**Kick-off: shape-shifting truss robot**

Our stage and exhibition group wants a robot that performs by changing its own shape. It is a pair of free-standing frames, one tetrahedron and one octahedron, in which every edge changes length under command. We build one pair a year.

**What it must do**
- Each edge, measured between its end pivots, shortens to 0.9 m or less and grows to at least 3.5 m.
- Edges move at 0.2 m/s or faster in both directions.
- The frames carry only themselves. They stand on a level indoor floor and move over it as their bases change. Expect dust.
- The complete pair weighs no more than 60 kg, because the crew carries it in.

**Power and control**
- No cable may run between edges or to the wall.
- Use our stock of camera-drone batteries, one per edge: 15.2 V, 4.48 Ah, 365 g. The body is 79.6 x 38 mm and 106 mm long, followed by a cap 83.6 x 44 mm and 20 mm long. The pack has two blade contacts at one end and its own latch on top.
- One charge lasts a 45-minute show.
- Our show computer sends edge lengths by radio. It is outside this project.

**Safety**
- The audience stays behind a barrier, but the crew works close to the frames.
- One cordless stop button halts every edge. A lost stop link or a hung controller does the same. The frames then hold their shape without power.

**Cost**
Aim for €30,000 in parts per pair, without the batteries. There is no budget for tooling that only pays off in series production.

Processes and suppliers are open.

**Design reasoning**

A tetrahedron has six edges and an octahedron twelve, so I need eighteen linear actuators that each stretch about fourfold. The real product is one strut, made eighteen times. Everything else is feet and corners.

**What an edge has to push**

I budget 51 kg for the pair. Less about 5 kg of trolleys and nodes, that leaves 2.6 kg a strut. The octahedron is the worse frame. Its six slanting struts carry three top struts and half of themselves, 15.6 kg or 153 N. At the regular slope of 55 degrees each takes 153 / 6 / 0.82 = 31 N. Legs share unevenly, so I allow 45 N, and I want twice that from the drive.

**A strut that is longer than itself**

Telescopic tubes come first to mind. Closed at 0.9 m, there is room for tubes of about 0.75 m. With 100 mm of overlap each adds 0.65 m, so 2.6 m of stroke takes four moving tubes and a drive that reaches through all of them. Three narrow strips joined into a mast would coil up, but need three reels.

I choose one wide strip that lies flat on a spool and curls into a slit tube as it leaves. It is 110 mm wide and 0.45 mm thick, and makes a 38 mm boom. In steel, 4.3 m would weigh 1.67 kg; in carbon fibre it is 0.33 kg. Over eighteen struts steel adds 24 kg and breaks the 60 kg limit, so it is carbon.

I size the edge for 4 m, to have half a metre in hand. An open tube twists as it buckles, and I estimate that it does so at 135 N, still to be tested. Its stiffness falls at least in proportion to thickness, so a 0.25 mm strip would hold 75 N at most at 4 m and about 100 N at most at 3.5 m. The drive must stay below the boom's limit, so its current limit is set at 115 N.

**Pushing a strip that would rather uncoil**

Driving the spool is the obvious way. But the coil grows from 60 to 76 mm across, and 115 N at its outside asks 4.4 N m. A pushed coil also loosens. I drive the strip itself in a nip. A 16 mm rubber-covered roller needs 0.92 N m for the same force, and its speed doesn't depend on the coil.

A 36 mm gearmotor gives 0.45 N m at 760 rpm. Through a 20:36 belt that is 0.81 N m, or 101 N at 8 mm radius. I take off 10 N for rollers and spool and rate the edge at 90 N. The speed is 422 rpm x 50.3 mm, or about 350 mm/s. Two springs press the pinch roller down with 145 N each, so even at a dusty friction of 0.4 the tyre grips with 290 x 0.4 = 116 N. The feed bearing on the belt's side then sees 145 N plus about 80 N from the overhung belt, about half the 440 N static rating of a stock 6 x 13 x 5 bearing.

The spool must wind in time with the nip. A second motor per strut would do it, but eighteen more motors and drivers work against the cost aim. Instead, gears from the feed shaft (19:33, then 40:81) turn the spool 11% too fast when only its last two turns are left and 35% too fast when full. A slip clutch takes up the difference and keeps about 0.2 N m on the coil. On the way out a one-way clutch lets the strip pull the spool round, and felt rings brake it.

The boom leaves between four rollers in a nose collar. A wheel under the strip's crown, 271 mm behind the collar, is its second support. At home a lever switch trips 3 mm before the tip meets a fin in the collar. Outward, a sensor sees white strip with 380 mm still wound. There is no hard stop at that end, and a dusty or dead sensor could let the strip run on to its root. A second stop that doesn't need this sensor must be added.

**One housing, eighteen times**

Two 2 mm aluminium side plates stand 132 mm apart inside. Their tails fold in by 30 degrees onto a milled block that holds the end wire. The feed bearings, spool axle and cross spacers sit in reamed holes, so the plates line them up. At eighteen struts a year, moulds and press tools can't pay. Sheet is laser-cut and folded, shafts and spacers are turned, and the awkward shapes (hood, collar, battery dock, switch box) are printed in nylon powder, which allows undercuts and needs no tools.

The battery slides into a dock under the housing, where its latch catches, and a strap backs it up. On a floor strut its cap hangs more than 50 mm above the floor. No lead leaves its strut. Those that go forward from the tail board run under a bridge on the dock, clear of the coil, and the home switch's lead continues along the nose rail.

**Corners that turn without ball joints**

A triangle with sides 1, 1 and 1.7 has corners of 32 and 116 degrees. A stock rod end tilts perhaps 15 degrees each way, and it leaves the node's heading free. I use bent 4 mm spring wire. One leg turns in a bush or in the two decks of a trolley; the other enters the strut. Slanting struts also hinge on a brass trunnion at each end, 40 degrees each way. Some wires are keyed to their node by a set screw on a flat, and these set its heading.

The wires set a limit on shape. When the leg lines up with its strut, 115 N bends an upper slanting wire at its bush by 115 x 24 x cos 26° = 2.48 N m, or 395 MPa. With a hinge at its flat end the lever grows to 86 mm, and 115 N would give 1,570 MPa, which is past yield. The show computer must therefore let no slanting strut lie more than 20 degrees flatter than the wire's leg, where the peak push gives about 1,040 MPa. The wire's grade, and its fatigue life at that stress, still have to be settled.

Each foot is a trolley with two aluminium decks, 70 mm apart, on four swivel castors. Its five wire positions serve both frames, so all six trolleys are alike.

**Building and servicing**

The left plate takes motor, spacers, nose, dock, tail and spool; the right plate closes the housing. The strip is threaded while the nip is slack. Then the spring screws go down, and the pulleys go on with the belt round them. Slackening the same two screws frees the strip later. The tetrahedron is built upward from its trolleys. The octahedron is built downward from top struts on trestles. Set collars hold each wire in its node, key screws lock the keyed ones, and undoing them releases a strut.

**Check against the brief**

- *Edge length:* met by each strut's stroke, not yet shown in the frames. Fully home, floor struts measure 584 mm between pivots and top struts, the longest, 722 mm. All reach 4.0 m. One edge can't use its stroke alone, because the triangles must close. Which all-short and all-long shapes clear every neighbour is to be tested.
- *Speed:* met by calculation, about 350 mm/s at rated load.
- *Self-supporting on an indoor floor:* not yet shown. Even shapes ask 45 N of a drive rated at 90 N, but its current limit has to drop. Leaning shapes, where a few struts take most of the weight, are to be tested. Which of them would tip over has to be worked out first. So is buckling at full length; 135 N over a 115 N peak is a thin margin. With crew close by, no edge may carry over half its buckling load, which is 135 / 2 = 67 N at 4 m. The current limit must drop to that, and no shape may ask more, because a braked edge bears whatever weight comes on it. Even shapes stay below it, though brake and covers can raise their 45 N to 45 x 3.1 / 2.6 = 54 N; it no longer covers them twice. If rollers and spool take their 10 N out of the 67 N, 57 N is left to lift 54 N, so a lifting test must show that the drive still manages. The housing is open, and in dust the nip's grip only just equals the peak push. The lower limit would raise that to 116 / 67 = 1.7 times, if a dust test bears out the friction of 0.4. For moving over the floor, the castors' drag must be measured against the 57 N that a floor strut has left, less the pull with which it keeps the loaded legs from spreading.
- *Mass:* to be weighed. The estimate is 51 kg before the strip brake and covers, which may add 9 kg at most.
- *No cables, drone batteries:* met. Each strut takes its commands by radio and has one pack, whose 79.6 x 38 mm body fits a pocket of 80 x 38.5 mm.
- *45 minutes:* met by calculation. The motor's 3.7 A plus about 0.3 A for brake and electronics gives 4.48 / 4.0 = 1.1 hours of continuous driving.
- *Stop and hold:* each strut has its own fail-safe receiver and a watchdog, and either one drops that strut's motor and closes its spring-applied brake. The button halts every edge. But a hung controller, or a link lost at one strut, halts only that edge; there the brief is missed unless the show computer stops the rest. Each strut must therefore send a steady sign of life by radio until its own stop trips, and halt when another's goes missing. Holding is to be tested. The brake sits on the motor, so a broken belt or a slipping nip would let that edge sink. The brake must grip the strip instead, and also close when the strip stops following the motor; its force has to be worked out.
- *Cost:* not costed; a priced parts list must be set against the €30,000. One motor per edge, one common housing, wire pivots and tool-free processes serve it.

One more trade-off is mine: belt and gears run open on the housing's sides, so the crew must keep fingers away while the frames are live. With the crew so close, fixed covers must go over both; they make the housing wider.

**Before release**

The model below still lacks these, and each holds up its release:
- strip brake and covers, together at most (60 - 51) / 18 = 0.5 kg a strut
- the sign of life between struts
- the second stop at the long end
- the lower current limit and the load limit on shapes, after a buckling test and a lifting test

design.py (build123d, millimetres) builds the pieces and their assembly, and ends with product, the parts list, where each made piece names the folder of its shop programs. Its other words: bodies: what moves as one, the first standing still; joins: how the copies of a body hold; joints: a tree, each at 0 in the pose drawn; stops: copies that meet at the end of a range; loops: pins that close a linkage; couples: gears, screws, belts and cables; cables: drawn only; order: each copy with the way it comes from, and how far; show: about six seconds of the product at work; beside: lies by the product; yearly: how many are made in a year; spec: the ratings, loads, sizes and flows of such a product; drives: what moves each axis. Part 1 of 3:

FILE: design.py
"""Shape-shifting truss robot: an octahedron and a tetrahedron of eighteen like struts, each of which reels out a slit-tube boom."""
from functools import cache
from math import acos, asin, atan2, copysign, cos, degrees, dist, hypot, isclose, pi, radians, sin, sqrt, tan

from build123d import *


# ---- Pose. Nodes: x, y, heading of the outward side; upper nodes also the height of their plate, and how far it leans inward.
OCTA_X, OCTA_Y = -780, -122


def triad(names, radius, bearing, turn, *more):
    """Three nodes, evenly spaced round the octahedron's middle."""
    return {name: (OCTA_X + radius * cos(radians(b)), OCTA_Y + radius * sin(radians(b)), b + turn, *more) for name, b in zip(names, (bearing, bearing - 120, bearing + 120))}


FEET = {"L": (771, 855, 183), "G": (1816, 1270, 63), "R": (1645, 162, -68), **triad("BAC", 488, -11, 7)}
TOPS = {"T": (1251, 785, -8, 1187, 6), **triad("FED", 546, 47.5, 0, 680, 28)}
ANCHORS = "LB"
# Struts, named from tail node to tip node: roll about the boom, and the length of tube that is out.
STRUTS = {
    "LG": (-10, 520), "GR": (0, 520), "RL": (8, 500), "LT": (22, 580), "RT": (-26, 730), "GT": (-24, 730),
    "BA": (0, 245), "AC": (-14, 245), "CB": (-10, 245), "BF": (0, 155), "AE": (0, 155), "CD": (0, 155),
    "FC": (-12, 190), "EB": (-12, 190), "DA": (-12, 190), "FE": (-6, 270), "ED": (-6, 270), "DF": (-6, 270)}
LONGEST_EDGE = 4000

# ---- Threads and their holes
PITCH = {3: 0.5, 4: 0.7}
CLEAR = {3: 3.4, 4: 4.5}
PILOT = {2.2: 1.7, 2.9: 2.3}  # tapping screws in nylon
LEAD_IN = 0.4
RUN_OUT = 2  # pitches of plain hole under a blind thread

# ---- A strut's frame: x from the bend of a short tail wire toward the tip, y to the left, z = 0 on the boom's axis.
AXIS_DROP = 17  # tail wire and spool lie so far under the boom's axis
BOOM_R, STRIP_W = 19, 110
# A lengthwise carbon core between faces at 45 degrees. At a 4 m edge the open section twists and buckles under 135 N, above the drive's peak.
STRIP_T = 0.45
FLAT_Z = BOOM_R - STRIP_T  # the strip's underside, from the coil through the nip
CROWN_Z = BOOM_R + 0.05
CURL_X, CURL_STEP = 196, 37
CURL = (0, 20, 50, 79, 103, 123, 140, 154, 163)  # half the angle that the strip wraps, at each step
TONGUE_L, TONGUE_TAPER, TONGUE_FLAT, TONGUE_H = 320, 20, 280, 0.24  # the running length's crown, back to the feed roller
COIL_PITCH, COIL_TURNS = 1.1, 5
COIL_R = BOOM_R + AXIS_DROP - COIL_TURNS * COIL_PITCH

SHEET_T, SHEET_BEND_R = 2, 2
INNER_Y = 66
OUTER_Y = INNER_Y + SHEET_T
PLATE_TOP, PLATE_BOTTOM, KINK_X = 30, -67, 98
PLATE_FRONT = [(245, PLATE_BOTTOM), (322, -63), (322, -52), (195, PLATE_TOP)]
TAIL_ANGLE, TAIL_SLANT, TAIL_H = 30, 88, 20
TAIL_X, TAIL_BLOCK_L = 21, 24
TAIL_SCREW_S, TAIL_SCREW_DZ = 69, 6  # along the folded tail, and either side of its middle; four M4 on bare faces hold 11 N m
KEY_HOLE_S, KEY_HOLE_D = 79, 6  # for the trunnion's set screw
BLOCK_HOLES = [(39, 13), (39, -13)]
SPACER_D, SPACER_THREAD = 8, 12
REGISTER_D, REGISTER_L = 6, 1.8  # spacers, sleeves and spool axle sit in reamed holes of the plates
SPACERS = [(110, 24), (112, -61)]
RAIL_SPACERS = [(243, -60), (315, -57)]
HOOD_SCREWS = [(248, -14), (214, 8)]
DOCK_SCREW = (178, -61)

SPOOL = (148, -AXIS_DROP)
DRUM_D, DRUM_WALL, DRUM_L, DRUM_SEAT_D, DRUM_SEAT_L = 60, 3, 112, 55, 8
ROOT_W, ROOT_BEND_R, ROOT_ANGLE, ROOT_END, ROOT_SCREW_Z = 70, 20, 70, 90, 25  # the bend strains the strip by 1.1%
WINDOW_L, WINDOW_W, WINDOW_R, WINDOW_ANGLE = 80, 24, 5, 45
CLAMP_W, CLAMP_T = 10, 6
FLANGE_D, FLANGE_T, RIM_D, RIM_W, SPIGOT_L = 78, 2, 40, 6.5, 7
SPOOL_PIN_D, SPOOL_PIN_L, SPOOL_PIN_BORE, SPOOL_PIN_DEPTH = 2, 8, 2.1, 6.5
FELT_D, FELT_BORE, FELT_T = 24, 14, 2  # squeezed by a quarter, the pair brakes the spool with 0.09 N m and keeps its bearings in
SPOOL_BEARING, FEED_BEARING, PINCH_BEARING = (8, 16, 5), (6, 13, 5), (6, 10, 3)  # 688, F686 and MR106: bore, outside, width
BEARING_FLANGE_T = 1

FEED_D, TYRE_L, FEED_SHAFT_D, JOURNAL_D, FLAT_DEPTH = 16, 96, 10, 6, 0.5
NECK_D, NECK_Y, END_PLAY, TYRE_SQUASH = 7, 57, 0.1, 0.2
FEED = (187, FLAT_Z + TYRE_SQUASH - FEED_D / 2)
FEED_SHOULDER_Y, SHAFT_END_Y, FLAT_L = INNER_Y - BEARING_FLANGE_T - END_PLAY / 2, 85, 14
SEAT_FIT, PUSH_FIT, SLIP_FIT = 0.006, -0.015, -0.03  # on a shaft: under a turning bearing ring, a standing one, and a hub
PINCH_D, PINCH_BORE, PINCH_SEAT_D, PINCH_L = 13, 8, PINCH_BEARING[1] - SEAT_FIT, 111
PINCH = (FEED[0], BOOM_R - TYRE_SQUASH / 2 + PINCH_D / 2)
PINCH_AXLE_D, PINCH_AXLE_L, PINCH_FLAT = 7, 131, 1
# At each end a screw draws a spring down on the pinch axle, by 5.3 mm to 145 N. The tyre grips the strip with 115 N even at a dusty friction of 0.4.
SPRING_Y, SPRING_D, SPRING_WIRE, SPRING_L, SPRING_FREE, SPRING_COILS = 60.5, 8.5, 1.5, 13.3, 18.6, 5.5
WASHER_D, WASHER_T = 9, 0.8
NIP_L, NIP_T, NIP_BOTTOM, NIP_TOP, NIP_SLOT_W, NIP_SLOT_Z = 36, 8, 16, 25.5, 6.3, 21.5
NIP_REBATE_W, NIP_REBATE, NIP_SCREW_X, NIP_SCREW_Z = 16, BEARING_FLANGE_T + 0.2, 14, 21
NIP_SCREWS = [(FEED[0] + s * NIP_SCREW_X, NIP_SCREW_Z) for s in (-1, 1)]

BELT_PITCH, BELT_W, BELT_CENTRES, BELT_SLOPE = 3, 6, 65.6, 45  # HTD 3M, 72 teeth
BELT_T, BELT_LAND = 1.2, 0.38
MOTOR_TEETH, FEED_TEETH = 20, 36
PULLEY_Y, PULLEY_HUB_L, PULLEY_FACE, PULLEY_FLANGE_T = 70.5, 6, 7, 1
MOTOR = (FEED[0] + BELT_CENTRES * cos(radians(BELT_SLOPE)), FEED[1] - BELT_CENTRES * sin(radians(BELT_SLOPE)))
MOTOR_D, MOTOR_BOSS_D, MOTOR_PCD, MOTOR_SHAFT_L, MOTOR_SLIDE = 36, 18, 28, 20, 1.5
GEARBOX_L, CAN_L, BRAKE_L, ENCODER_L = 33, 57, 14, 7  # short enough to be drawn out between the plates
MOTOR_SCREWS = list(PolarLocations(MOTOR_PCD / 2, 4, BELT_SLOPE, rotate=False))  # a key reaches them past the belt

MODULE, PINION_TEETH, GEAR_TEETH = 0.8, 19, 33
WHEEL_TEETH, SPOOL_TEETH, WHEEL_W = 40, 81, 4  # the spool would outrun the strip by 11% when empty and 35% when full
BACKLASH, WHEEL_BACKLASH = 0.06, 0.12
GEAR_W, GEAR_HUB_D, GEAR_HUB_L, GEAR_Y = 5, 12, 6, 74.2
GEAR_CENTRES, WHEEL_CENTRES = MODULE * (PINION_TEETH + GEAR_TEETH) / 2, MODULE * (WHEEL_TEETH + SPOOL_TEETH) / 2
TAKE_UP_BEARING = atan2(SPOOL[1] - FEED[1], SPOOL[0] - FEED[0]) + acos((GEAR_CENTRES ** 2 + dist(FEED, SPOOL) ** 2 - WHEEL_CENTRES ** 2) / (2 * GEAR_CENTRES * dist(FEED, SPOOL)))
TAKE_UP = (FEED[0] + GEAR_CENTRES * cos(TAKE_UP_BEARING), FEED[1] + GEAR_CENTRES * sin(TAKE_UP_BEARING))
BRACKET_AT, BRACKET_L, BRACKET_H, BRACKET_T, BRACKET_PITCH = (161, 13), 10, 26, 5, 16
BRACKET_NECK_W, BRACKET_EYE_D, BRACKET_LINK_W = 8, 18, 15
BRACKET_SCREWS = [(BRACKET_AT[0], BRACKET_AT[1] + s * BRACKET_PITCH / 2) for s in (1, -1)]
BRACKET_PIVOT_D = 13.1  # the block is centred on the feed bearing
CLINCH_D, CLINCH_H, CLINCH_HOLE_D, CLINCH_SHANK = 6.3, 1.5, 4.2, 0.9  # M3 self-clinching nut
BUSH_D, BUSH_L = 10, 8
CLUTCH_D, CLUTCH_SEAT_D, CLUTCH_L = 10, 9.97, 15  # HFL0615, with a bearing either side of its rollers
HUB_D, HUB_L, HUB_FLANGE_T, HUB_FLAT_X, HUB_Y = 14, 18, 1.5, 6.2, 47.8
# Slip clutch: 30 N squeeze the acetal wheel between two keyed washers. It slips at 0.1 N m, which is 0.2 N m on the spool.
SLIP_D, SLIP_WIRE, SLIP_L, SLIP_FREE, SLIP_COILS = 17.5, 1.4, 10, 19.5, 3
SLIP_WASHER_D, SLIP_WASHER_T, HUB_PLAY = 18, 1, 0.1
CIRCLIP_T, CIRCLIP_GROOVE, CIRCLIP_GROOVE_W, CIRCLIP_Z = 1, 13.4, 1.1, SLIP_L + WHEEL_W + 2 * SLIP_WASHER_T  # DIN 471
CIRCLIP_LUG, CIRCLIP_B, CIRCLIP_HOLE, CIRCLIP_WIDE, CIRCLIP_GAP = 3.5, 2.1, 1.7, 3.4, 3.3
GEAR_PIN_R, GEAR_PIN_IN, RIM_FIT = 24, 2.5, 0.08  # a pin, shut in between flange and spool gear, carries the torque
STUB_L, STUB_HEAD_D, STUB_HEAD_L, STUB_FLAT_L = 34, 8, 2, 10

CHEEK_Y = 56
HOOD_TOP, HOOD_REAR, HOOD_RIDGE, HOOD_FRONT, HOOD_BROW = 38, 180, 218, 253, 27
HOOD_CHEEK = [(HOOD_REAR, 26), (206, 26), (206, 14), (209, 3), (222, -8), (240, -13), (244, -19), (HOOD_FRONT, -19), (HOOD_FRONT, HOOD_BROW), (HOOD_RIDGE, HOOD_TOP), (HOOD_REAR, HOOD_TOP)]
HOOD_ROOF = [(205, 35), (217, 35), (249, 25), (249, 20), (HOOD_FRONT, 20), (HOOD_FRONT, HOOD_BROW), (HOOD_RIDGE, HOOD_TOP), (205, HOOD_TOP)]
SHOE_X, SHOE_T, SHOE_Z, SHOE_GAP = 249, 8, -10, 1.5
# A wheel under the strip's crown is the boom's second station, 270 behind the collar: it takes a level strut's sag with 20 N.
CROWN_WHEEL_D, CROWN_WHEEL_W, CROWN_PIN_L, CROWN_LUG_D = 16, 8, 20, 10
CROWN_WHEEL = (232, BOOM_R - STRIP_T - CROWN_WHEEL_D / 2 - 0.1)

RAIL_Y, NOSE_X, NOSE_Z, RAIL_SLOPE, WEB_L = 36, 513, -53, 4, 213
RAIL = Pos(NOSE_X, 0, NOSE_Z) * Rot(0, -RAIL_SLOPE, 0)  # the rail's frame: the underside of its web, at the nose
RAIL_FLANGE = [(0, 13), (-196, 21), (-255, 21), (-264, 17), (-276, 17), (-276, 6.5), (-WEB_L, 6.5)]  # x, height
RAIL_SIDE_HOLES, RAIL_SIDE_D = [(-136, 13), (-21, 9), (-8, 9)], 3  # x, height
RAIL_SLEEVE_L = INNER_Y - RAIL_Y
ARCH_X, ARCH_T, ARCH_W, ARCH_TOP, ARCH_SILL, ARCH_GAP, ARCH_SCREW_Y = -189, 6, 100, 26, -27, 0.4, 22  # x along the rail
ARCH_FOOT_W, ARCH_FOOT_H, ARCH_NOTCH = 63, 20, 8
POST_X, POST_Y, POST_D, POST_H = -135, 22, 10, 39  # x along the rail
COLLAR_L, COLLAR_Y, COLLAR_TOP, COLLAR_WALL, COLLAR_BORE = 20, 31.5, 31, 3, 39.5
COLLAR_X = NOSE_X - COLLAR_L / 2
COLLAR_SCREW = (-13, 23)  # along the rail
FIN_W, FIN_L, FIN_BOTTOM, FIN_CHIN, FIN_TOP = 5, 26, -26.5, -15.5, -8  # the home stop
GUIDE_D, GUIDE_L, GUIDE_PIN_D, GUIDE_PIN_L, GUIDE_BORE, GUIDE_STAGGER = 8, 34, 3, 50, 3.2, 2
GUIDE_R = BOOM_R + GUIDE_D / 2 + 0.15
HOME_LEAD_D, CLIP_X, CLIP_L, CLIP_RISE = 3, -68, 12, 3  # x along the rail
MICRO_L, MICRO_H, MICRO_T, MICRO_TAB_L, MICRO_LEVER_L, MICRO_LIFT = 12.8, 6.5, 5.8, 3.5, 23, 17  # long-stroke detector switch
MICRO_HOLES, MICRO_HOLE_D = [(-5, MICRO_L / 2 + s * 3.25) for s in (1, -1)], 2
HOME_X, HOME_Z = NOSE_X - 1.6, -40  # the switch trips 3 before the tip meets its stop, and has 1 of travel left there
HOME_LEAD_Z = HOME_Z + MICRO_L / 2

DOCK_REAR, DOCK_POCKET, DOCK_FRONT, DOCK_Y, DOCK_TOP, DOCK_BOTTOM, DOCK_WALL, DOCK_BACK_T = 95, 138, 210, 42.5, -66.5, -110, 2.5, 6
BRIDGE_X, BRIDGE_L, BRIDGE_W, BRIDGE_H, BRIDGE_SLIT_Y = 148, 6, 72, 6, -12  # keeps the leads off the coil
BATTERY_X, BATTERY_L, BATTERY_W, BATTERY_H, BATTERY_CAP_L = 106, 126, 79.6, 38, 20
BATTERY_Z = (DOCK_TOP + DOCK_BOTTOM) / 2
LATCH_X, LATCH_L, LATCH_W, LATCH_T, LATCH_ROOM = 74, 40, 14, 1.2, 3.5  # the battery's own latch
BARB_X, BARB_L, BARB_H, DOCK_LEAD_IN = 99, 5, 1, 1.5
VENT_X, VENT_L, VENT_H, VENT_DEPTH = 69, 66, 28, 1.5
CONTACT_SCREW_Y, CONTACT_Z = 11, BATTERY_Z - 8  # off centre, so that the battery mates one way up only
STRAP_X, STRAP_W, STRAP_T = 162, 12, 1.2
BOARD_T, BOARD_OUTLINE = 1.6, [(33, 27), (93, 61), (105, 61)]  # the left half
BOARD_TOP = -AXIS_DROP - TAIL_H / 2
BOARD_Z = BOARD_TOP - BOARD_T
BOARD_HOLE_D, BOARD_POSTS = 3.2, [(101, 38), (101, -38)]
POWER_PLUG = (52, 0)
STOP_RECEIVER, RECEIVER_W, RECEIVER_H = (66, 3), 13, 26  # under the board, where its aerial reaches below the side plates
POD_W, POD_WALL, POD_TOP, POD_EAR_D, POD_EAR_T = 26, 2, BOARD_Z - 4, 9, 2  # its rim stays clear of the board's pins
POD = [(47, POD_TOP), (43, -53), (51, -67), (80, -58), (77, POD_TOP)]
XT30_PINS, VH_PINS = (5, 1.8), (3.96, 1.7)  # pitch and hole of the XT30 and JST VH sockets
SWITCH_LEAD, SWITCH_LEAD_D = (54, -32), 6
SWITCH_PLUG, MOTOR_PLUG, ENCODER_PLUG, STRIPE_PLUG, HOME_PLUG, END_SENSOR = (52, -21), (83.5, -27), (94, 2), (94, 15), (94, 25), (101, 9)
BOX_X, BOX_L, BOX_W, BOX_H, BOX_WALL, ROCKER_X = 33, 32, 46, 24, 2, 54
ROCKER_CUT = (13, 19.2)  # standard cut-out of a 21 x 15 rocker

# ---- Tip: a cup is bonded into the boom, flush with it. In the octahedron's nine upper struts the plug swivels in the cup; in the others it is bonded too.
CUP_D, CUP_RIM, CUP_FLOOR, CUP_BORE = 36.9, 2, 3, 26
CUP_L = 50  # at home it keeps a floor strut's collar clear of the battery above it
PLUG_D, TIP_L, SWIVEL_PLAY = 30, 24, 0.25
PLUG_CLIP_Z = -TIP_L - CUP_FLOOR - SWIVEL_PLAY
PLUG_L = 31  # with the stub for its circlip

# ---- End wires: one leg stands in a node; the other in the strut, where the dog point of a set screw sits in its groove.
WIRE_D, WIRE_BEND_R, WIRE_IN, WIRE_BORE = 4, 8, 20, 4.1
GROOVE_D, GROOVE_L, GROOVE_AT = 3.1, 2.6, 4  # its middle, from the wire's end
DOG_D, DOG_L, DOG_SCREW_L = 2.5, 2, 8  # ISO 4028 M4
DOG_LIFT = 0.1  # at the tetrahedron's feet the screw is locked this far off the groove's floor, and the wire swivels in its trunnion
WIRE_SCREW_IN = WIRE_IN - GROOVE_AT
KEY_FLAT_Y, KEY_FLAT_L = 1.6, 5  # one wire of each node is keyed to it and sets its heading
SHORT_LEG, LONG_LEG = TAIL_X, 90  # at a foot, at an upper node
FREE_SWING = 90  # pivots and swivels have no stops; struts meet each other before they turn so far
# No wire has to flex. A slanting strut hinges on both of its wires: a trunnion in each end turns until the wire meets the end of its slot.
TRUNNION_D, TRUNNION_L, TRUNNION_IN, HINGE_SWING, HINGE_SLOT_W = 10, 20, 7, 40, 4.2
SPOT_FACE_D, SPOT_FACE_Y = 12, 21.5
HINGE_SLOT_L = 2 * TRUNNION_IN * tan(radians(HINGE_SWING)) + WIRE_D / cos(radians(HINGE_SWING))
WIRE_BUSH_D, WIRE_BUSH_L, WIRE_BUSH_HEAD_D, WIRE_BUSH_HEAD_L = 8, 5.5, 11, 2.5  # DIN 172
FLOOR_BEND_Z, FOOT_BEND_Z, FOOT_END_Z, FOOT_SLOPE = 152, 160, 50, 45
NODE_DROP, NODE_PIN_L = 30, 53  # from a node's plate down to its wires' bends, and from there to their ends
NODE_STAGGER = 12  # of two wires that cross, one stands higher
SET_COLLAR_D, SET_COLLAR_L = 10, 5

# ---- Trolley: x outward from the line of the floor struts' wires.
DECK_T, LOWER_Z, PILLAR_D, PILLAR_L = 4, 58, 8, 70
UPPER_Z = LOWER_Z + DECK_T + PILLAR_L
LOWER_DECK, UPPER_DECK = [(-34, 149), (141, 60)], [(-8, 108), (110, 51)]  # the left corners
FLOOR_PIVOT_Y, RISER_PIVOT_X, RISER_PIVOT_Y = 96, 102, 46
PIVOTS = [(0, FLOOR_PIVOT_Y), (0, -FLOOR_PIVOT_Y), (RISER_PIVOT_X, RISER_PIVOT_Y), (RISER_PIVOT_X, -RISER_PIVOT_Y), (RISER_PIVOT_X, 0)]
COLLAR_TURNS = dict(zip(PIVOTS, (180, 180, 90, -90, 0)))  # under the deck, a key reaches each collar's screw between the castors
PILLAR_X, PILLAR_PITCH = 2, 48
PILLARS = [(PILLAR_X + k * PILLAR_PITCH, s * y) for k, y in enumerate((56, 70, 23)) for s in (1, -1)]
CASTERS = [(x, s * y) for x, y in ((-18, 120), (124, 42)) for s in (1, -1)]
CASTER_H, CASTER_PLATE, CASTER_PITCH, CASTER_T, CASTER_TRAIL, CASTER_WHEEL_D, CASTER_WHEEL_W = 38, 28, 20, 1.2, 11, 30, 10
CASTER_HOLES = [(x + i * CASTER_PITCH / 2, y + j * CASTER_PITCH / 2) for x, y in CASTERS for i in (1, -1) for j in (1, -1)]

# ---- Upper nodes: the slanting struts' wires cross under the plate.
NODE_T, NODE_MARGIN = 5, 9
NODE_PIVOTS = {"riser": (25, 23), "faller": (13, -23), "tail": (-18, -25), "tip": (-18, 25)}
APEX_R, APEX_TURN = 15, 158
APEX_PIVOTS = {foot: (APEX_R * cos(radians(APEX_TURN + 120 * k)), APEX_R * sin(radians(APEX_TURN + 120 * k))) for k, foot in enumerate("RGL")}
NODE_BUSH_D, NODE_BUSH_L, NODE_BUSH_HEAD_D, NODE_BUSH_HEAD_L, NODE_BUSH_FIT = 7, 20, 9, 6, 0.03
KEY_BUSH_HEAD_D = 12

# ---- The operator's stop button, put down by the frames
STOP_AT, STOP_W, STOP_H, MUSHROOM_D, MUSHROOM_STEM_D, MUSHROOM_H = (1090, 1500), 68, 50, 40, 22, 28

ON_BASE = (Align.CENTER, Align.CENTER, Align.MIN)
HANGING = (Align.CENTER, Align.CENTER, Align.MAX)


# ---- Frames whose z points one way in the strut
def rightward(xz, y, turn=0):
    return Pos(xz[0], y, xz[1]) * Rot(90, 0, 0) * Rot(0, 0, turn)


def leftward(xz, y, turn=0):
    return Pos(xz[0], y, xz[1]) * Rot(-90, 0, 0) * Rot(0, 0, -turn)


def forward(x, y=0, z=0):
    return Pos(x, y, z) * Rot(0, 90, 0)


def rearward(x, y=0, z=0):
    return Pos(x, y, z) * Rot(0, -90, 0)


def downward(x, y, z):
    return Pos(x, y, z) * Rot(180, 0, 0)


def both_sides(xz, y):
    return [leftward(xz, y), rightward(xz, -y)]


def tail_face(side):
    """The inner face of a plate's folded tail: x runs aft along it from the fold, z out of the housing."""
    a = radians(TAIL_ANGLE)
    fold = (KINK_X - SHEET_BEND_R * sin(a), side * (INNER_Y - SHEET_BEND_R * (1 - cos(a))), -AXIS_DROP)
    return Plane(fold, (-cos(a), -side * sin(a), 0), (-sin(a), side * cos(a), 0))


def tail_screws(side, out=0):
    return [tail_face(side).location * Pos(TAIL_SCREW_S, s * TAIL_SCREW_DZ, out) for s in (1, -1)]


def mirrored(half):
    """An anticlockwise outline from its left half."""
    return [(x, -y) for x, y in half] + half[::-1]


def curl_radius(x):
    k, part = divmod((x - CURL_X) / CURL_STEP, 1)
    return STRIP_W / 2 / radians(CURL[int(k)] * (1 - part) + CURL[int(k) + 1] * part)


def half_section(points):
    """The sketch of a turned piece from its (radius, z) corners."""
    with BuildSketch(Plane.XZ) as section:
        Polygon(*points, align=None)
    return section.sketch


def mouths(part, d, *heights):
    """The rims of a part's bores of one diameter, where they take a lead-in."""
    return [e for e in part.edges().filter_by(GeomType.CIRCLE) if isclose(2 * e.radius, d) and round(e.arc_center.Z, 3) in heights]


# ---- Housing
def plate_sketch(side):
    """The flat part of a side plate; side 1 carries the motor, side -1 the take-up."""
    with BuildSketch() as flat:
        Polygon((KINK_X, PLATE_TOP), (KINK_X, PLATE_BOTTOM), *PLATE_FRONT, align=None)
        fillet(flat.vertices().group_by(Axis.X)[-1], 3)
        with Locations(*HOOD_SCREWS, *NIP_SCREWS, DOCK_SCREW):
            Circle(CLEAR[3] / 2, mode=Mode.SUBTRACT)
        if side > 0:
            with Locations(MOTOR):  # slots, to tension the belt
                SlotCenterToCenter(MOTOR_SLIDE, MOTOR_BOSS_D + 0.3, -BELT_SLOPE, mode=Mode.SUBTRACT)
                with Locations(*MOTOR_SCREWS):
                    SlotCenterToCenter(MOTOR_SLIDE, CLEAR[3], -BELT_SLOPE, mode=Mode.SUBTRACT)
        else:
            with Locations(TAKE_UP):
                Circle(BUSH_D / 2 + 0.75, mode=Mode.SUBTRACT)
    return flat.sketch


def tail_sketch(side):
    """The folded tail of a side plate, running to -x from the fold."""
    with BuildSketch() as flat:
        Polygon((0, PLATE_BOTTOM), (0, PLATE_TOP), (-TAIL_SLANT, TAIL_H / 2 - AXIS_DROP), (-TAIL_SLANT, -TAIL_H / 2 - AXIS_DROP), align=None)
        with Locations(*[(-TAIL_SCREW_S, s * TAIL_SCREW_DZ - AXIS_DROP) for s in (1, -1)]):
            Circle(CLEAR[4] / 2, mode=Mode.SUBTRACT)
        if side < 0:
            with Locations((-KEY_HOLE_S, -AXIS_DROP)):
                Circle(KEY_HOLE_D / 2, mode=Mode.SUBTRACT)
    return flat.sketch


REGISTERS = [*SPACERS, *RAIL_SPACERS, SPOOL]


def side_plate(side):
    flat, tail = plate_sketch(side), tail_sketch(side)
    fold = Axis((KINK_X, 0, SHEET_T + SHEET_BEND_R if side > 0 else -SHEET_BEND_R), (0, side, 0))
    with BuildPart() as plate:
        extrude(flat, SHEET_T)
        revolve(plate.faces().sort_by(Axis.X)[0], fold, TAIL_ANGLE)
        extrude((Pos(KINK_X, 0) * tail).rotate(fold, TAIL_ANGLE), SHEET_T)
        with Locations(Pos(*FEED, SHEET_T) if side > 0 else downward(*FEED, 0)):
            CounterSinkHole(FEED_BEARING[1] / 2, FEED_BEARING[1] / 2 + LEAD_IN, counter_sink_angle=90)
        with Locations(*REGISTERS):
            Hole(REGISTER_D / 2)
        if side < 0:
            with Locations(*BRACKET_SCREWS):
                Hole(CLINCH_HOLE_D / 2)
    return plate.part


def make_left_plate():
    return side_plate(1)


def make_right_plate():
    return side_plate(-1)


def tail_block_outline():
    fold = tail_face(1).origin
    return mirrored([(x, fold.Y - (fold.X - x) * tan(radians(TAIL_ANGLE))) for x in (TAIL_X, TAIL_X + TAIL_BLOCK_L)])


TAIL_SCREW_DEPTH = 9


def tail_wedge():
    with BuildPart() as block:
        with BuildSketch(Plane.XY.offset(BOARD_TOP)):
            Polygon(*tail_block_outline(), align=None)
        extrude(amount=TAIL_H)
        with Locations(*BLOCK_HOLES):
            Hole(1.5)
        with Locations(*tail_screws(1), *tail_screws(-1)):
            Hole(2, TAIL_SCREW_DEPTH)
    return block.part


def make_tail_block():
    wedge = tail_wedge()
    with BuildPart() as block:
        add(wedge)
        with Locations(rearward(TAIL_X, 0, -AXIS_DROP)):
            Hole(WIRE_BORE / 2, WIRE_IN)
            CounterSinkHole(WIRE_BUSH_D / 2, WIRE_BUSH_D / 2 + LEAD_IN, WIRE_BUSH_L + 1, 90)
        with Locations((TAIL_X + WIRE_SCREW_IN, 0, -AXIS_DROP)):
            Hole(2)
    return block.part


def make_hinge_block():
    """The tail block of a slanting strut."""
    wedge = tail_wedge()
    with BuildPart() as block:
        add(wedge)
        with Locations(leftward((TAIL_X + TRUNNION_IN, -AXIS_DROP), 0)):
            Hole(TRUNNION_D / 2)
        with Locations(*both_sides((TAIL_X + TRUNNION_IN, -AXIS_DROP), SPOT_FACE_Y)):
            Cylinder(SPOT_FACE_D / 2, TAIL_BLOCK_L, align=ON_BASE, mode=Mode.SUBTRACT)
        with BuildSketch(forward(TAIL_X, 0, -AXIS_DROP)):
            SlotOverall(HINGE_SLOT_L, HINGE_SLOT_W)
        extrude(amount=TRUNNION_IN, mode=Mode.SUBTRACT)
    return block.part


def tapped_bar(d, length):
    """A round bar with M4 in both ends."""
    with BuildPart() as bar:
        Cylinder(d / 2, length, align=ON_BASE)
        chamfer(bar.edges().filter_by(GeomType.CIRCLE), LEAD_IN)
        with Locations(Pos(0, 0, length), downward(0, 0, 0)):
            Hole(2, SPACER_THREAD)
    return bar.part


def register(shoulder, r):
    """(radius, z) corners from the end of a pilot back to its shoulder."""
    pilot_r, tip = (REGISTER_D + SLIP_FIT) / 2, shoulder + REGISTER_L
    return [(pilot_r - LEAD_IN, tip), (pilot_r, tip - LEAD_IN), (pilot_r, shoulder), (r, shoulder)]


SPACER_END, RAIL_SLEEVE_END, RAIL_SLEEVE_BORE = register(INNER_Y, SPACER_D / 2), register(RAIL_SLEEVE_L / 2, SPACER_D / 2), 4.2


def shaft_section(end):
    """A shaft whose two ends are alike."""
    tip = end[0][1]
    return half_section([(0, tip), *end, *[(r, -z) for r, z in end[::-1]], (0, -tip)])


def tapped_shaft(end):
    section, tip = shaft_section(end), end[0][1]
    with BuildPart() as shaft:
        revolve(section, Axis.Z)
        with Locations((0, 0, tip), (0, 0, -tip)):
            Hole(2, SPACER_THREAD)
    return shaft.part


def make_cross_spacer():
    return tapped_shaft(SPACER_END)


def make_rail_sleeve():
    section = shaft_section(RAIL_SLEEVE_END)
    with BuildPart() as sleeve:
        revolve(section, Axis.Z)
        Hole(RAIL_SLEEVE_BORE / 2)
    return sleeve.part


def make_rail_spacer():
    return tapped_bar(SPACER_D, 2 * (RAIL_Y - SHEET_T))


def make_pillar():
    return tapped_bar(PILLAR_D, PILLAR_L)


def make_hood():
    shoe_r = curl_radius(SHOE_X)
    with BuildPart() as hood:
        with BuildSketch(Plane.XZ.offset(CHEEK_Y), Plane.XZ.offset(-INNER_Y)):
            Polygon(*HOOD_CHEEK, align=None)
            with Locations((PINCH[0], PINCH[1] - 3)):
                Rectangle(JOURNAL_D + 0.6, 14, mode=Mode.SUBTRACT)
        extrude(amount=INNER_Y - CHEEK_Y)
        with BuildSketch(Plane.XZ):
            Polygon(*HOOD_ROOF, align=None)
        extrude(amount=CHEEK_Y, both=True)
        with BuildSketch(Plane.YZ.offset(SHOE_X)):  # the shoe starts the strip's curl
            with Locations((0, CROWN_Z - shoe_r)):
                Circle(shoe_r - SHOE_GAP)
            with Locations((0, SHOE_Z)):
                Rectangle(2 * CHEEK_Y, HOOD_TOP, align=(Align.CENTER, Align.MIN), mode=Mode.INTERSECT)
            Circle(PILOT[2.9] / 2, mode=Mode.SUBTRACT)
        extrude(amount=-SHOE_T)
        with BuildSketch(Plane.XZ):  # fork of the crown wheel
            with Locations(CROWN_WHEEL):
                Circle(CROWN_LUG_D / 2)
                Rectangle(SHOE_X - SHOE_T - CROWN_WHEEL[0], CROWN_LUG_D, align=(Align.MIN, Align.CENTER))
                Circle(GUIDE_BORE / 2, mode=Mode.SUBTRACT)
        extrude(amount=CROWN_PIN_L / 2, both=True)
        with Locations(leftward(CROWN_WHEEL, 0)):
            Cylinder(CROWN_WHEEL_D / 2 + 0.8, CROWN_WHEEL_W + 1, mode=Mode.SUBTRACT)
        with BuildSketch(Plane.XY.offset(HOOD_TOP)):  # room for the pinch springs
            with Locations((PINCH[0], 0)):
                SlotCenterToCenter(2 * SPRING_Y, SPRING_D + 0.5, 90)
        extrude(amount=NIP_TOP - HOOD_TOP, mode=Mode.SUBTRACT)
        with Locations(*[p for xz in HOOD_SCREWS for p in both_sides(xz, INNER_Y)]):
            Hole(PILOT[2.9] / 2, 9)
    return hood.part


def make_dock():
    tray_z = DOCK_TOP - DOCK_WALL
    with BuildPart() as dock:
        with BuildSketch(Plane.YZ.offset(DOCK_REAR)) as pocket:
            with Locations((0, BATTERY_Z)):
                Rectangle(2 * DOCK_Y, DOCK_TOP - DOCK_BOTTOM)
            fillet(pocket.vertices().group_by(Axis.Y)[0], 4)
        extrude(amount=DOCK_POCKET - DOCK_REAR)
        with BuildSketch(Plane.YZ.offset(DOCK_REAR + DOCK_BACK_T)):
            with Locations((0, BATTERY_Z)):
                RectangleRounded(2 * (DOCK_Y - DOCK_WALL), DOCK_TOP - DOCK_BOTTOM - 2 * DOCK_WALL, 2)
        extrude(amount=DOCK_POCKET - DOCK_REAR, mode=Mode.SUBTRACT)
        chamfer(dock.faces().sort_by(Axis.X)[-1].inner_wires()[0].edges(), DOCK_LEAD_IN)
        with BuildSketch(Plane.XY.offset(tray_z)):
            with Locations(((DOCK_REAR + DOCK_FRONT) / 2, 0)):
                Rectangle(DOCK_FRONT - DOCK_REAR, 2 * DOCK_Y)
            with Locations((DOCK_SCREW[0], 0)):
                Rectangle(14, 2 * INNER_Y)
            with Locations((BATTERY_X + BARB_X, 0)):  # the battery's latch catches here
                Rectangle(BARB_L + 1, LATCH_W + 1, align=(Align.MAX, Align.CENTER), mode=Mode.SUBTRACT)
        extrude(amount=DOCK_WALL)
        chamfer(dock.edges().group_by(Axis.X)[-1].sort_by(Axis.Z)[0], DOCK_LEAD_IN)
        with Locations(*[(DOCK_SCREW[0], s * (INNER_Y - 6), tray_z) for s in (1, -1)]):
            Box(14, 12, 13, align=ON_BASE)
        with Locations(*both_sides(DOCK_SCREW, INNER_Y)):
            Hole(PILOT[2.9] / 2, 9)
        with Locations(*[(SPACERS[1][0], s * (DOCK_Y - 4), tray_z) for s in (1, -1)]):  # eyes on the lower spacer
            Box(13, 8, 14.5, align=ON_BASE)
        with Locations(leftward(SPACERS[1], 0)):
            Hole(SPACER_D / 2 + 0.15)
        with Locations((BRIDGE_X, 0, DOCK_TOP)):
            Box(BRIDGE_L, BRIDGE_W + 2 * DOCK_WALL, BRIDGE_H + DOCK_WALL, align=ON_BASE)
            Box(BRIDGE_L, BRIDGE_W, BRIDGE_H, align=ON_BASE, mode=Mode.SUBTRACT)
            with Locations((0, BRIDGE_SLIT_Y)):
                Box(BRIDGE_L, 3, 2 * BRIDGE_H, align=ON_BASE, mode=Mode.SUBTRACT)
        with Locations(*[(x, y, BOARD_Z) for x, y in BOARD_POSTS]):
            Cylinder(4, BOARD_Z - DOCK_TOP, align=HANGING)
            Hole(PILOT[2.9] / 2, 10)
        with Locations(rearward(DOCK_REAR, 0, CONTACT_Z)):
            Hole(4, DOCK_BACK_T)
            with Locations((0, CONTACT_SCREW_Y), (0, -CONTACT_SCREW_Y)):
                Hole(PILOT[2.2] / 2, DOCK_BACK_T)
    return dock.part


BOX_FLOOR = 3  # under the screws' heads


def make_switch_box():
    with BuildPart() as box:
        with BuildSketch():
            with Locations((BOX_X + BOX_L / 2, 0)):
                RectangleRounded(BOX_L, BOX_W, 3)
        extrude(amount=BOX_H)
        chamfer(box.edges().group_by(Axis.Z)[-1], 1)
        with Locations((ROCKER_X, 0)):
            Box(2 * (BOX_X + BOX_L - BOX_WALL - ROCKER_X), BOX_W - 2 * BOX_WALL, BOX_H - BOX_WALL, align=ON_BASE, mode=Mode.SUBTRACT)
            Box(*ROCKER_CUT, BOX_H, align=ON_BASE, mode=Mode.SUBTRACT)
        with Locations(*[(x, y, BOX_H) for x, y in BLOCK_HOLES]):
            CounterBoreHole(CLEAR[3] / 2, 3.5, BOX_H - BOX_FLOOR)
        with Locations((TAIL_X + WIRE_SCREW_IN, 0)):  # for the tail wire's set screw
            Hole(CLEAR[4] / 2)
    return box.part


def make_tail_pod():
    """Hangs on the board's rear screws, and covers the stop receiver and the battery's plug."""
    (ear_x, ear_y), (plug_l, plug_w, plug_h) = BLOCK_HOLES[0], CONNECTORS["Battery plug"]
    with BuildPart() as pod:
        with BuildSketch(Plane.XZ) as side:
            Polygon(*POD, align=None)
            fillet(side.vertices().sort_by(Axis.Y)[:3], POD_WALL + 1)
        extrude(amount=POD_W / 2, both=True)
        offset(amount=-POD_WALL, openings=pod.faces().sort_by(Axis.Z)[-1])
        with BuildSketch(Plane.XY.offset(BOARD_Z)):  # ears
            with Locations((ear_x, 0)):
                SlotCenterToCenter(2 * ear_y, POD_EAR_D, 90)
            with Locations(*BLOCK_HOLES):
                Circle(CLEAR[3] / 2, mode=Mode.SUBTRACT)
        extrude(amount=-POD_EAR_T)
        with BuildSketch(Plane.XZ):  # gusset
            Polygon((ear_x, BOARD_Z), (POD[0][0] - POD_WALL, POD_TOP - 12), POD[0], (POD[0][0], BOARD_Z), align=None)
        extrude(amount=ear_y - POD_EAR_D / 2, both=True)
        with BuildSketch(Plane.XY.offset(BOARD_Z - plug_h)):  # the battery's plug passes here
            with Locations(POWER_PLUG):
                RectangleRounded(plug_w + 2, plug_l + 2, 1)
        extrude(amount=-plug_h, mode=Mode.SUBTRACT)
    return pod.part


def make_board():
    with BuildPart() as board:
        with BuildSketch():
            Polygon(*mirrored(BOARD_OUTLINE), align=None)
            with Locations(*BLOCK_HOLES, *BOARD_POSTS):
                Circle(BOARD_HOLE_D / 2, mode=Mode.SUBTRACT)
            with Locations(SWITCH_LEAD):
                Circle(SWITCH_LEAD_D / 2, mode=Mode.SUBTRACT)
            for plugs, (pitch, d) in (([POWER_PLUG], XT30_PINS), ([SWITCH_PLUG, MOTOR_PLUG], VH_PINS)):
                with Locations(*plugs), GridLocations(0, pitch, 1, 2):
                    Circle(d / 2, mode=Mode.SUBTRACT)
        extrude(amount=BOARD_T)
    return board.part


# ---- Nose
RAIL_HOLES = [(x, s * y) for x, y in ((ARCH_X, ARCH_SCREW_Y), (POST_X, POST_Y), COLLAR_SCREW) for s in (1, -1)]
RAIL_SEATS = [(RAIL.inverse() * Pos(x, 0, z)).position for x, z in RAIL_SPACERS]
ARCH_FOOT = SHEET_T + (RAIL * Pos(ARCH_X, 0)).position.Z / cos(radians(RAIL_SLOPE))
ARCH = RAIL * Pos(ARCH_X - ARCH_T / 2, 0, SHEET_T - ARCH_FOOT) * Plane.YZ.location  # square to the web, its origin on the boom's axis


def make_nose_rail():
    """A channel that is open toward the boom, with tapered flanges."""
    corner = SHEET_T + SHEET_BEND_R
    with BuildPart() as rail:
        with BuildSketch(Plane.YZ):
            with Locations((0, 2 * corner)):
                RectangleRounded(2 * RAIL_Y, 4 * corner, corner)
                RectangleRounded(2 * (RAIL_Y - SHEET_T), 4 * corner - 2 * SHEET_T, SHEET_BEND_R, mode=Mode.SUBTRACT)
            Rectangle(3 * RAIL_Y, 2 * corner, mode=Mode.INTERSECT)
        extrude(amount=-WEB_L)
        with BuildSketch(Plane.XZ.offset(-RAIL_Y), Plane.XZ.offset(RAIL_Y - SHEET_T)):
            Polygon((-WEB_L, corner), (0, corner), *RAIL_FLANGE, align=None)
            with Locations(*[(seat.X, seat.Z) for seat in RAIL_SEATS]):
                Circle(REGISTER_D / 2, mode=Mode.SUBTRACT)
            with Locations(*RAIL_SIDE_HOLES):
                Circle(RAIL_SIDE_D / 2, mode=Mode.SUBTRACT)
        extrude(amount=SHEET_T)
        with Locations(*RAIL_HOLES):
            Hole(CLEAR[3] / 2)
    return rail.part


def arch_sketch():
    r = curl_radius((ARCH * Pos(0, CROWN_Z)).position.X)
    side = [(ARCH_FOOT_W / 2, ARCH_FOOT), (ARCH_FOOT_W / 2, ARCH_FOOT + ARCH_FOOT_H), (ARCH_W / 2, ARCH_SILL), (ARCH_W / 2, ARCH_TOP)]
    with BuildSketch() as arch:
        Polygon(*side, *[(-x, y) for x, y in side[::-1]], align=None)
        fillet(arch.vertices().group_by(Axis.Y)[-1], 3)
        with BuildSketch(mode=Mode.SUBTRACT) as window:
            with Locations((0, CROWN_Z - r)):
                Circle(r + STRIP_T + ARCH_GAP)
            with Locations((0, ARCH_SILL)):
                Rectangle(ARCH_W, ARCH_W, align=(Align.CENTER, Align.MAX), mode=Mode.SUBTRACT)
            fillet(window.vertices().group_by(Axis.Y)[0], 3)
        with Locations((0, ARCH_FOOT)):  # for the home switch's lead
            RectangleRounded(ARCH_NOTCH, 2 * ARCH_NOTCH, 3, mode=Mode.SUBTRACT)
    return arch.sketch


BLIND_M3 = 9


def make_arch_guide():
    outline = arch_sketch()
    with BuildPart() as arch:
        extrude(outline, ARCH_T)
        with Locations(*[rightward((s * ARCH_SCREW_Y, ARCH_T / 2), ARCH_FOOT) for s in (1, -1)]):
            Hole(1.5, BLIND_M3)
    return arch.part


POST_CHAMFER = 1


def make_edge_post():
    with BuildPart() as post:
        Cylinder(POST_D / 2, POST_H, align=ON_BASE)
        chamfer(post.edges().sort_by(Axis.Z)[-1], POST_CHAMFER)
        Hole(1.5, BLIND_M3)
    return post.part


# Middles of the four guide rollers, z along their pins, and the side that each goes in from.
GUIDES = [(Pos(COLLAR_X + GUIDE_STAGGER, s * GUIDE_R, 0), (0, s, 0)) for s in (1, -1)] + [(leftward((COLLAR_X - GUIDE_STAGGER, s * GUIDE_R), 0), (0, 0, s)) for s in (1, -1)]


def make_collar():
    room, window = COLLAR_L - 2 * COLLAR_WALL, GUIDE_L + 1
    with BuildPart() as collar:
        with BuildSketch(Plane.YZ.offset(COLLAR_X)) as outline:
            with Locations((0, NOSE_Z)):
                Rectangle(2 * COLLAR_Y, COLLAR_TOP - NOSE_Z, align=(Align.CENTER, Align.MIN))
            fillet(outline.vertices().group_by(Axis.Y)[-1], 3)
            Circle(COLLAR_BORE / 2, mode=Mode.SUBTRACT)
        extrude(amount=COLLAR_L / 2, both=True)
        split(bisect_by=Plane(RAIL).offset(SHEET_T))
        chamfer(collar.faces().sort_by(Axis.X)[0].inner_wires()[0].edges(), 1)
        with Locations((COLLAR_X, 0, 0)):
            Box(room, 2 * COLLAR_Y, window, mode=Mode.SUBTRACT)
            Box(room, window, -2 * NOSE_Z, mode=Mode.SUBTRACT)
        with BuildSketch(Plane.XZ):  # a fin stands through the boom's slit: it keeps the slit down, and the tip's cup meets it at home
            Polygon((NOSE_X - FIN_L, FIN_CHIN), (NOSE_X - COLLAR_L, FIN_BOTTOM), (NOSE_X, FIN_BOTTOM), (NOSE_X, FIN_TOP), (NOSE_X - FIN_L, FIN_TOP), align=None)
            with Locations((COLLAR_X - GUIDE_STAGGER, FIN_BOTTOM)):
                SlotCenterToCenter(-2 * (FIN_BOTTOM + GUIDE_R), GUIDE_D + 1, 90, mode=Mode.SUBTRACT)
        extrude(amount=FIN_W / 2, both=True)
        with Locations(*[place * Pos(0, 0, -GUIDE_PIN_L / 2) for place, _ in GUIDES]):
            Cylinder(GUIDE_BORE / 2, 2 * COLLAR_Y, align=ON_BASE, mode=Mode.SUBTRACT)
        with Locations(*[RAIL * downward(x, y, SHEET_T) for x, y in RAIL_HOLES[4:]]):
            Hole(PILOT[2.9] / 2, 9)
        with Locations((NOSE_X, MICRO_T / 2, HOME_LEAD_Z)):  # cheek and pegs of the home switch
            Box(NOSE_X - HOME_X + MICRO_H, COLLAR_WALL, MICRO_L, align=(Align.MAX, Align.MIN, Align.CENTER))
            Box(COLLAR_WALL, 2 * MICRO_T, MICRO_L + 1, align=(Align.MAX, Align.MAX, Align.CENTER), mode=Mode.SUBTRACT)
        with Locations((HOME_X, 0, HOME_Z)):  # room for its lever
            Box(COLLAR_WALL, FIN_W, FIN_CHIN - HOME_Z, align=(Align.MIN, Align.CENTER, Align.MIN), mode=Mode.SUBTRACT)
        with Locations(*[Pos(HOME_X, 0, HOME_Z) * rightward(xz, MICRO_T / 2) for xz in MICRO_HOLES]):
            Cylinder(MICRO_HOLE_D / 2 - 0.1, MICRO_T - 1, align=ON_BASE)
        with Locations(rearward(NOSE_X - COLLAR_L, 0, HOME_LEAD_Z)):
            Hole(HOME_LEAD_D / 2 + 1, COLLAR_WALL)
    return collar.part


def ring(d, bore, length):
    with BuildPart() as part:
        Cylinder(d / 2, length, align=ON_BASE)
        Hole(bore / 2)
    return part.part


def make_guide_roller():
    return ring(GUIDE_D, GUIDE_BORE, GUIDE_L)


CROWN_TREAD = [(CROWN_WHEEL_D / 2 - 0.5, CROWN_WHEEL_W / 2), (CROWN_WHEEL_D / 2, 1.5)]


def make_crown_wheel():
    section = shaft_section(CROWN_TREAD)
    with BuildPart() as wheel:
        revolve(section, Axis.Z)
        Hole(GUIDE_BORE / 2)
    return wheel.part


# ---- Spool, about z; the root's screws lie along +x.
ROOT_HEAD_D, ROOT_HEAD_R = 6.8, DRUM_D / 2 - 0.2
CLAMP_R = sqrt((DRUM_D / 2 - DRUM_WALL - STRIP_T) ** 2 - (CLAMP_W / 2) ** 2)
ROOT_SCREWS = [forward(ROOT_HEAD_R, 0, s * ROOT_SCREW_Z) for s in (1, -1)]
SPOOL_PINS = [forward(ROOT_HEAD_R, 0, s * (DRUM_L - SPIGOT_L) / 2) for s in (1, -1)]


def make_spool_drum():
    with BuildPart() as drum:
        Cylinder(DRUM_D / 2, DRUM_L, rotation=(0, 0, 180))
        Cylinder(DRUM_D / 2 - DRUM_WALL, DRUM_L, rotation=(0, 0, 180), mode=Mode.SUBTRACT)
        with Locations((0, 0, DRUM_L / 2), (0, 0, -DRUM_L / 2)):
            Cylinder(DRUM_SEAT_D / 2, 2 * DRUM_SEAT_L, mode=Mode.SUBTRACT)
        with BuildSketch(Rot(0, 0, -WINDOW_ANGLE) * forward(DRUM_D / 2)):
            RectangleRounded(WINDOW_L, WINDOW_W, WINDOW_R)
        extrude(amount=-3 * DRUM_WALL, mode=Mode.SUBTRACT)
        with Locations(*SPOOL_PINS):
            Hole(SPOOL_PIN_D / 2, DRUM_WALL)
        with Locations(*ROOT_SCREWS):
            Hole(CLEAR[3] / 2, 2 * DRUM_WALL)
            Cone(ROOT_HEAD_D / 2 - 2, ROOT_HEAD_D / 2 + 2, 4, mode=Mode.SUBTRACT)
        chamfer(mouths(drum, DRUM_SEAT_D, DRUM_L / 2, -DRUM_L / 2), LEAD_IN)
    return drum.part


def make_root_clamp():
    with BuildPart() as clamp:
        Box(CLAMP_T, CLAMP_W, ROOT_W)
        with Locations(*[forward(0, 0, s * ROOT_SCREW_Z) for s in (1, -1)]):
            Hole(1.5)
    return clamp.part


SPIGOT_D, FLANGE_SEAT_D, FLANGE_BORE, FLANGE_FACE = DRUM_SEAT_D + 0.1, SPOOL_BEARING[1] - 0.06, 13, FLANGE_T + RIM_W
FLANGE_SPIGOT = [(SPIGOT_D / 2 - LEAD_IN, -SPIGOT_L), (SPIGOT_D / 2, 1 - SPIGOT_L), (SPIGOT_D / 2, 0), (FLANGE_D / 2, 0)]
RIM_R = (RIM_D + RIM_FIT) / 2
FLANGE_RIM = [(RIM_R - LEAD_IN, FLANGE_FACE), (RIM_R, FLANGE_FACE - 1), (RIM_R, FLANGE_T), (FLANGE_D / 2, FLANGE_T)]
AXLE_D, AXLE_SEAT_R, AXLE_SHOULDER_Y = 10, (SPOOL_BEARING[0] - 0.01) / 2, DRUM_L / 2 + FLANGE_FACE - SPOOL_BEARING[2]

AXLE_END = register(INNER_Y, AXLE_SEAT_R - 0.2) + [(AXLE_SEAT_R, INNER_Y - 0.8), (AXLE_SEAT_R, AXLE_SHOULDER_Y), (AXLE_D / 2, AXLE_SHOULDER_Y)]


def make_spool_flange():
    """Spigot, flange, and the seat of the spool's gear."""
    seat_r, floor = FLANGE_SEAT_D / 2, FLANGE_FACE - SPOOL_BEARING[2]
    section = half_section([(FLANGE_BORE / 2, -SPIGOT_L), *FLANGE_SPIGOT, *FLANGE_RIM[::-1], (seat_r, FLANGE_FACE), (seat_r, floor), (FLANGE_BORE / 2, floor)])
    with BuildPart() as flange:
        revolve(section, Axis.Z)
        with Locations(leftward((0, -SPIGOT_L / 2), SPIGOT_D / 2)):
            Hole(SPOOL_PIN_BORE / 2, SPOOL_PIN_DEPTH)
        with Locations((GEAR_PIN_R, 0, FLANGE_T)):
            Hole(SPOOL_PIN_BORE / 2, SPOOL_PIN_L - GEAR_PIN_IN)
        chamfer(mouths(flange, FLANGE_SEAT_D, FLANGE_FACE), LEAD_IN)
    return flange.part


def make_spool_axle():
    return tapped_shaft(AXLE_END)


def make_drag_ring():
    return ring(FELT_D, FELT_BORE, FELT_T)


# ---- Feed and take-up
def journal(shoulder, seat_l, end, fit):
    """(radius, z) corners from a shaft's end back to its shoulder: hub seat, then bearing seat."""
    hub, seat = (JOURNAL_D + SLIP_FIT) / 2, (JOURNAL_D + fit) / 2
    return [(hub - LEAD_IN, end), (hub, end - LEAD_IN), (hub, shoulder + seat_l + 0.5), (seat, shoulder + seat_l), (seat, shoulder)]


FEED_END = journal(FEED_SHOULDER_Y, FEED_BEARING[2], SHAFT_END_Y, SEAT_FIT) + [(NECK_D / 2, FEED_SHOULDER_Y), (NECK_D / 2, NECK_Y), (FEED_SHAFT_D / 2, NECK_Y)]
PINCH_BEARING_Y = PINCH_L / 2 - PINCH_BEARING[2]
PINCH_SHOULDER_Y = PINCH_BEARING_Y - END_PLAY
PINCH_END = journal(PINCH_SHOULDER_Y, PINCH_BEARING[2], PINCH_AXLE_L / 2, PUSH_FIT) + [(PINCH_AXLE_D / 2, PINCH_SHOULDER_Y)]
FLAT_X, PINCH_FLAT_L = JOURNAL_D / 2 - FLAT_DEPTH, 9.4


def flatted_shaft(end, flat_x, flat_l, holes=()):
    section, tip = shaft_section(end), end[0][1]
    with BuildPart() as shaft:
        revolve(section, Axis.Z)
        with Locations((flat_x, 0, tip), (flat_x, 0, -tip)):
            Box(JOURNAL_D, 2 * JOURNAL_D, 2 * flat_l, align=(Align.MIN, Align.CENTER, Align.CENTER), mode=Mode.SUBTRACT)
        for z in holes:
            with Locations(forward(0, 0, z)):
                Hole(CLEAR[3] / 2)
    return shaft.part


def make_feed_shaft():
    return flatted_shaft(FEED_END, FLAT_X, FLAT_L)


def make_pinch_axle():
    return flatted_shaft(PINCH_END, PINCH_FLAT, PINCH_FLAT_L, (SPRING_Y, -SPRING_Y))


def nip_sketch():
    with BuildSketch() as outline:
        with Locations((0, (NIP_BOTTOM + NIP_TOP) / 2)):
            RectangleRounded(NIP_L, NIP_TOP - NIP_BOTTOM, 3)
        with Locations((0, NIP_TOP)):
            RectangleRounded(NIP_SLOT_W, 2 * (NIP_TOP - NIP_SLOT_Z), 1, mode=Mode.SUBTRACT)
    return outline.sketch


def make_nip_block():
    """Guides the pinch axle and anchors its spring's screw; z = 0 lies on the side plate."""
    outline = nip_sketch()
    with BuildPart() as block:
        extrude(outline, NIP_T)
        with Locations((0, NIP_SCREW_Z)):
            Box(NIP_REBATE_W, NIP_L, 2 * NIP_REBATE, mode=Mode.SUBTRACT)
            with GridLocations(2 * NIP_SCREW_X, 0, 2, 1):
                Hole(1.5)
        with Locations(leftward((0, INNER_Y - SPRING_Y), NIP_SLOT_Z)):
            Hole(1.5)
    return block.part


def make_feed_tyre():
    return ring(FEED_D, FEED_SHAFT_D, TYRE_L)


def make_pinch_roller():
    with BuildPart() as roller:
        Cylinder(PINCH_D / 2, PINCH_L)
        Hole(PINCH_BORE / 2)
        with Locations((0, 0, PINCH_L / 2), (0, 0, -PINCH_L / 2)):
            Cylinder(PINCH_SEAT_D / 2, 2 * PINCH_BEARING[2], mode=Mode.SUBTRACT)
        chamfer(mouths(roller, PINCH_SEAT_D, PINCH_L / 2, -PINCH_L / 2), LEAD_IN)
    return roller.part


def teeth_sketch(module, teeth, backlash):
    pressure, pitch_r = radians(20), module * teeth / 2
    base_r, tip_r, root_r = pitch_r * cos(pressure), pitch_r + module, pitch_r - 1.25 * module

    def flank(r, side, k):
        roll = acos(min(base_r / r, 1))
        half = (pi * module / 2 - backlash) / (2 * pitch_r) + tan(pressure) - pressure - tan(roll) + roll
        return r * cos(2 * pi * k / teeth + side * half), r * sin(2 * pi * k / teeth + side * half)

    with BuildSketch() as outline:
        with BuildLine():
            for k in range(teeth):
                for side in (1, -1):
                    if root_r < base_r:
                        Line(flank(root_r, side, k), flank(base_r, side, k))
                    ThreePointArc(*[flank(r, side, k) for r in (max(base_r, root_r), pitch_r, tip_r)])
                Line(flank(tip_r, -1, k), flank(tip_r, 1, k))
                Line(flank(root_r, 1, k), flank(root_r, -1, k + 1))
        make_face()
    return outline.sketch


def spur_gear(teeth):
    outline = teeth_sketch(MODULE, teeth, BACKLASH)
    with BuildPart() as gear:
        extrude(outline, GEAR_W)
        Cylinder(GEAR_HUB_D / 2, GEAR_W + GEAR_HUB_L, align=ON_BASE)
        Hole(JOURNAL_D / 2)
        with Locations(forward(0, 0, GEAR_W + GEAR_HUB_L / 2)):
            Cylinder(1.5, GEAR_HUB_D, align=ON_BASE, mode=Mode.SUBTRACT)
        chamfer(mouths(gear, JOURNAL_D, GEAR_W + GEAR_HUB_L), LEAD_IN)
    return gear.part


def make_pinion():
    return spur_gear(PINION_TEETH)


def make_take_up_gear():
    return spur_gear(GEAR_TEETH)


def bracket_sketch():
    """A small block with two screws. Its eye and the link to the take-up bush lie behind the gears"""
    with BuildSketch() as outline:
        with Locations(FEED):
            Circle(BRACKET_EYE_D / 2)
        with Locations((Vector(FEED) + TAKE_UP) / 2):
            SlotCenterToCenter(GEAR_CENTRES, BRACKET_LINK_W, degrees(TAKE_UP_BEARING))
        with Locations(BRACKET_AT):
            RectangleRounded(BRACKET_L, BRACKET_H, 2)
            Rectangle(FEED[0] - BRACKET_AT[0], BRACKET_NECK_W, align=(Align.MIN, Align.CENTER))
    return outline.sketch


def make_take_up_block():
    outline = bracket_sketch()
    with BuildPart() as block:
        extrude(outline, BRACKET_T)
        with Locations(TAKE_UP):
            Hole(BUSH_D / 2)
        with Locations(FEED):
            Hole(BRACKET_PIVOT_D / 2)
        with Locations(*BRACKET_SCREWS):
            Hole(CLEAR[3] / 2)
        chamfer(mouths(block, BUSH_D, BRACKET_T), LEAD_IN)
    return block.part


STUB_D = JOURNAL_D - 0.004  # h6


def make_take_up_shaft():
    with BuildPart() as shaft:
        Cylinder(STUB_D / 2, STUB_L, align=ON_BASE)
        chamfer(shaft.edges().sort_by(Axis.Z)[-1], LEAD_IN)
        Cylinder(STUB_HEAD_D / 2, STUB_HEAD_L, align=HANGING)
        with Locations((FLAT_X, 0, STUB_L)):
            Box(JOURNAL_D, JOURNAL_D, 2 * STUB_FLAT_L, align=(Align.MIN, Align.CENTER, Align.CENTER), mode=Mode.SUBTRACT)
    return shaft.part


def make_take_up_hub():
    with BuildPart() as hub:
        Cylinder(HUB_D / 2, HUB_L, align=ON_BASE)
        chamfer(hub.edges().sort_by(Axis.Z)[-1], LEAD_IN)
        with Locations((HUB_FLAT_X, 0)):
            Box(HUB_D, HUB_D, HUB_L, align=(Align.MIN, Align.CENTER, Align.MIN), mode=Mode.SUBTRACT)
        with Locations((0, 0, CIRCLIP_Z + CIRCLIP_T)):
            Cylinder(HUB_D, CIRCLIP_GROOVE_W, align=HANGING, mode=Mode.SUBTRACT)
        with BuildSketch(Plane.XY.offset(CIRCLIP_Z + CIRCLIP_T)):
            Circle(CIRCLIP_GROOVE / 2)
            split(bisect_by=Plane.YZ.offset(HUB_FLAT_X), keep=Keep.BOTTOM)
        extrude(amount=-CIRCLIP_GROOVE_W)
        Cylinder(SLIP_D / 2, HUB_FLANGE_T, align=HANGING)
        Hole(CLUTCH_SEAT_D / 2)
        chamfer(mouths(hub, CLUTCH_SEAT_D, HUB_L), LEAD_IN)
    return hub.part


def slip_washer_sketch():
    with BuildSketch() as outline:
        Circle(SLIP_WASHER_D / 2)
        with BuildSketch(mode=Mode.SUBTRACT):
            Circle(HUB_D / 2 + HUB_PLAY)
            split(bisect_by=Plane.YZ.offset(HUB_FLAT_X + HUB_PLAY), keep=Keep.BOTTOM)
    return outline.sketch


def make_slip_washer():
    outline = slip_washer_sketch()
    with BuildPart() as washer:
        extrude(outline, SLIP_WASHER_T)
    return washer.part


def make_take_up_wheel():
    outline = teeth_sketch(MODULE, WHEEL_TEETH, WHEEL_BACKLASH)
    with BuildPart() as wheel:
        extrude(outline, WHEEL_W)
        Hole((HUB_D + HUB_PLAY) / 2)
    return wheel.part


def make_spool_gear():
    outline = teeth_sketch(MODULE, SPOOL_TEETH, WHEEL_BACKLASH)
    with BuildPart() as gear:
        extrude(outline, WHEEL_W)
        Hole(RIM_D / 2)
        with Locations(downward(GEAR_PIN_R, 0, 0)):
            Hole(SPOOL_PIN_BORE / 2, GEAR_PIN_IN + END_PLAY)
        chamfer(mouths(gear, RIM_D, 0), LEAD_IN)
    return gear.part
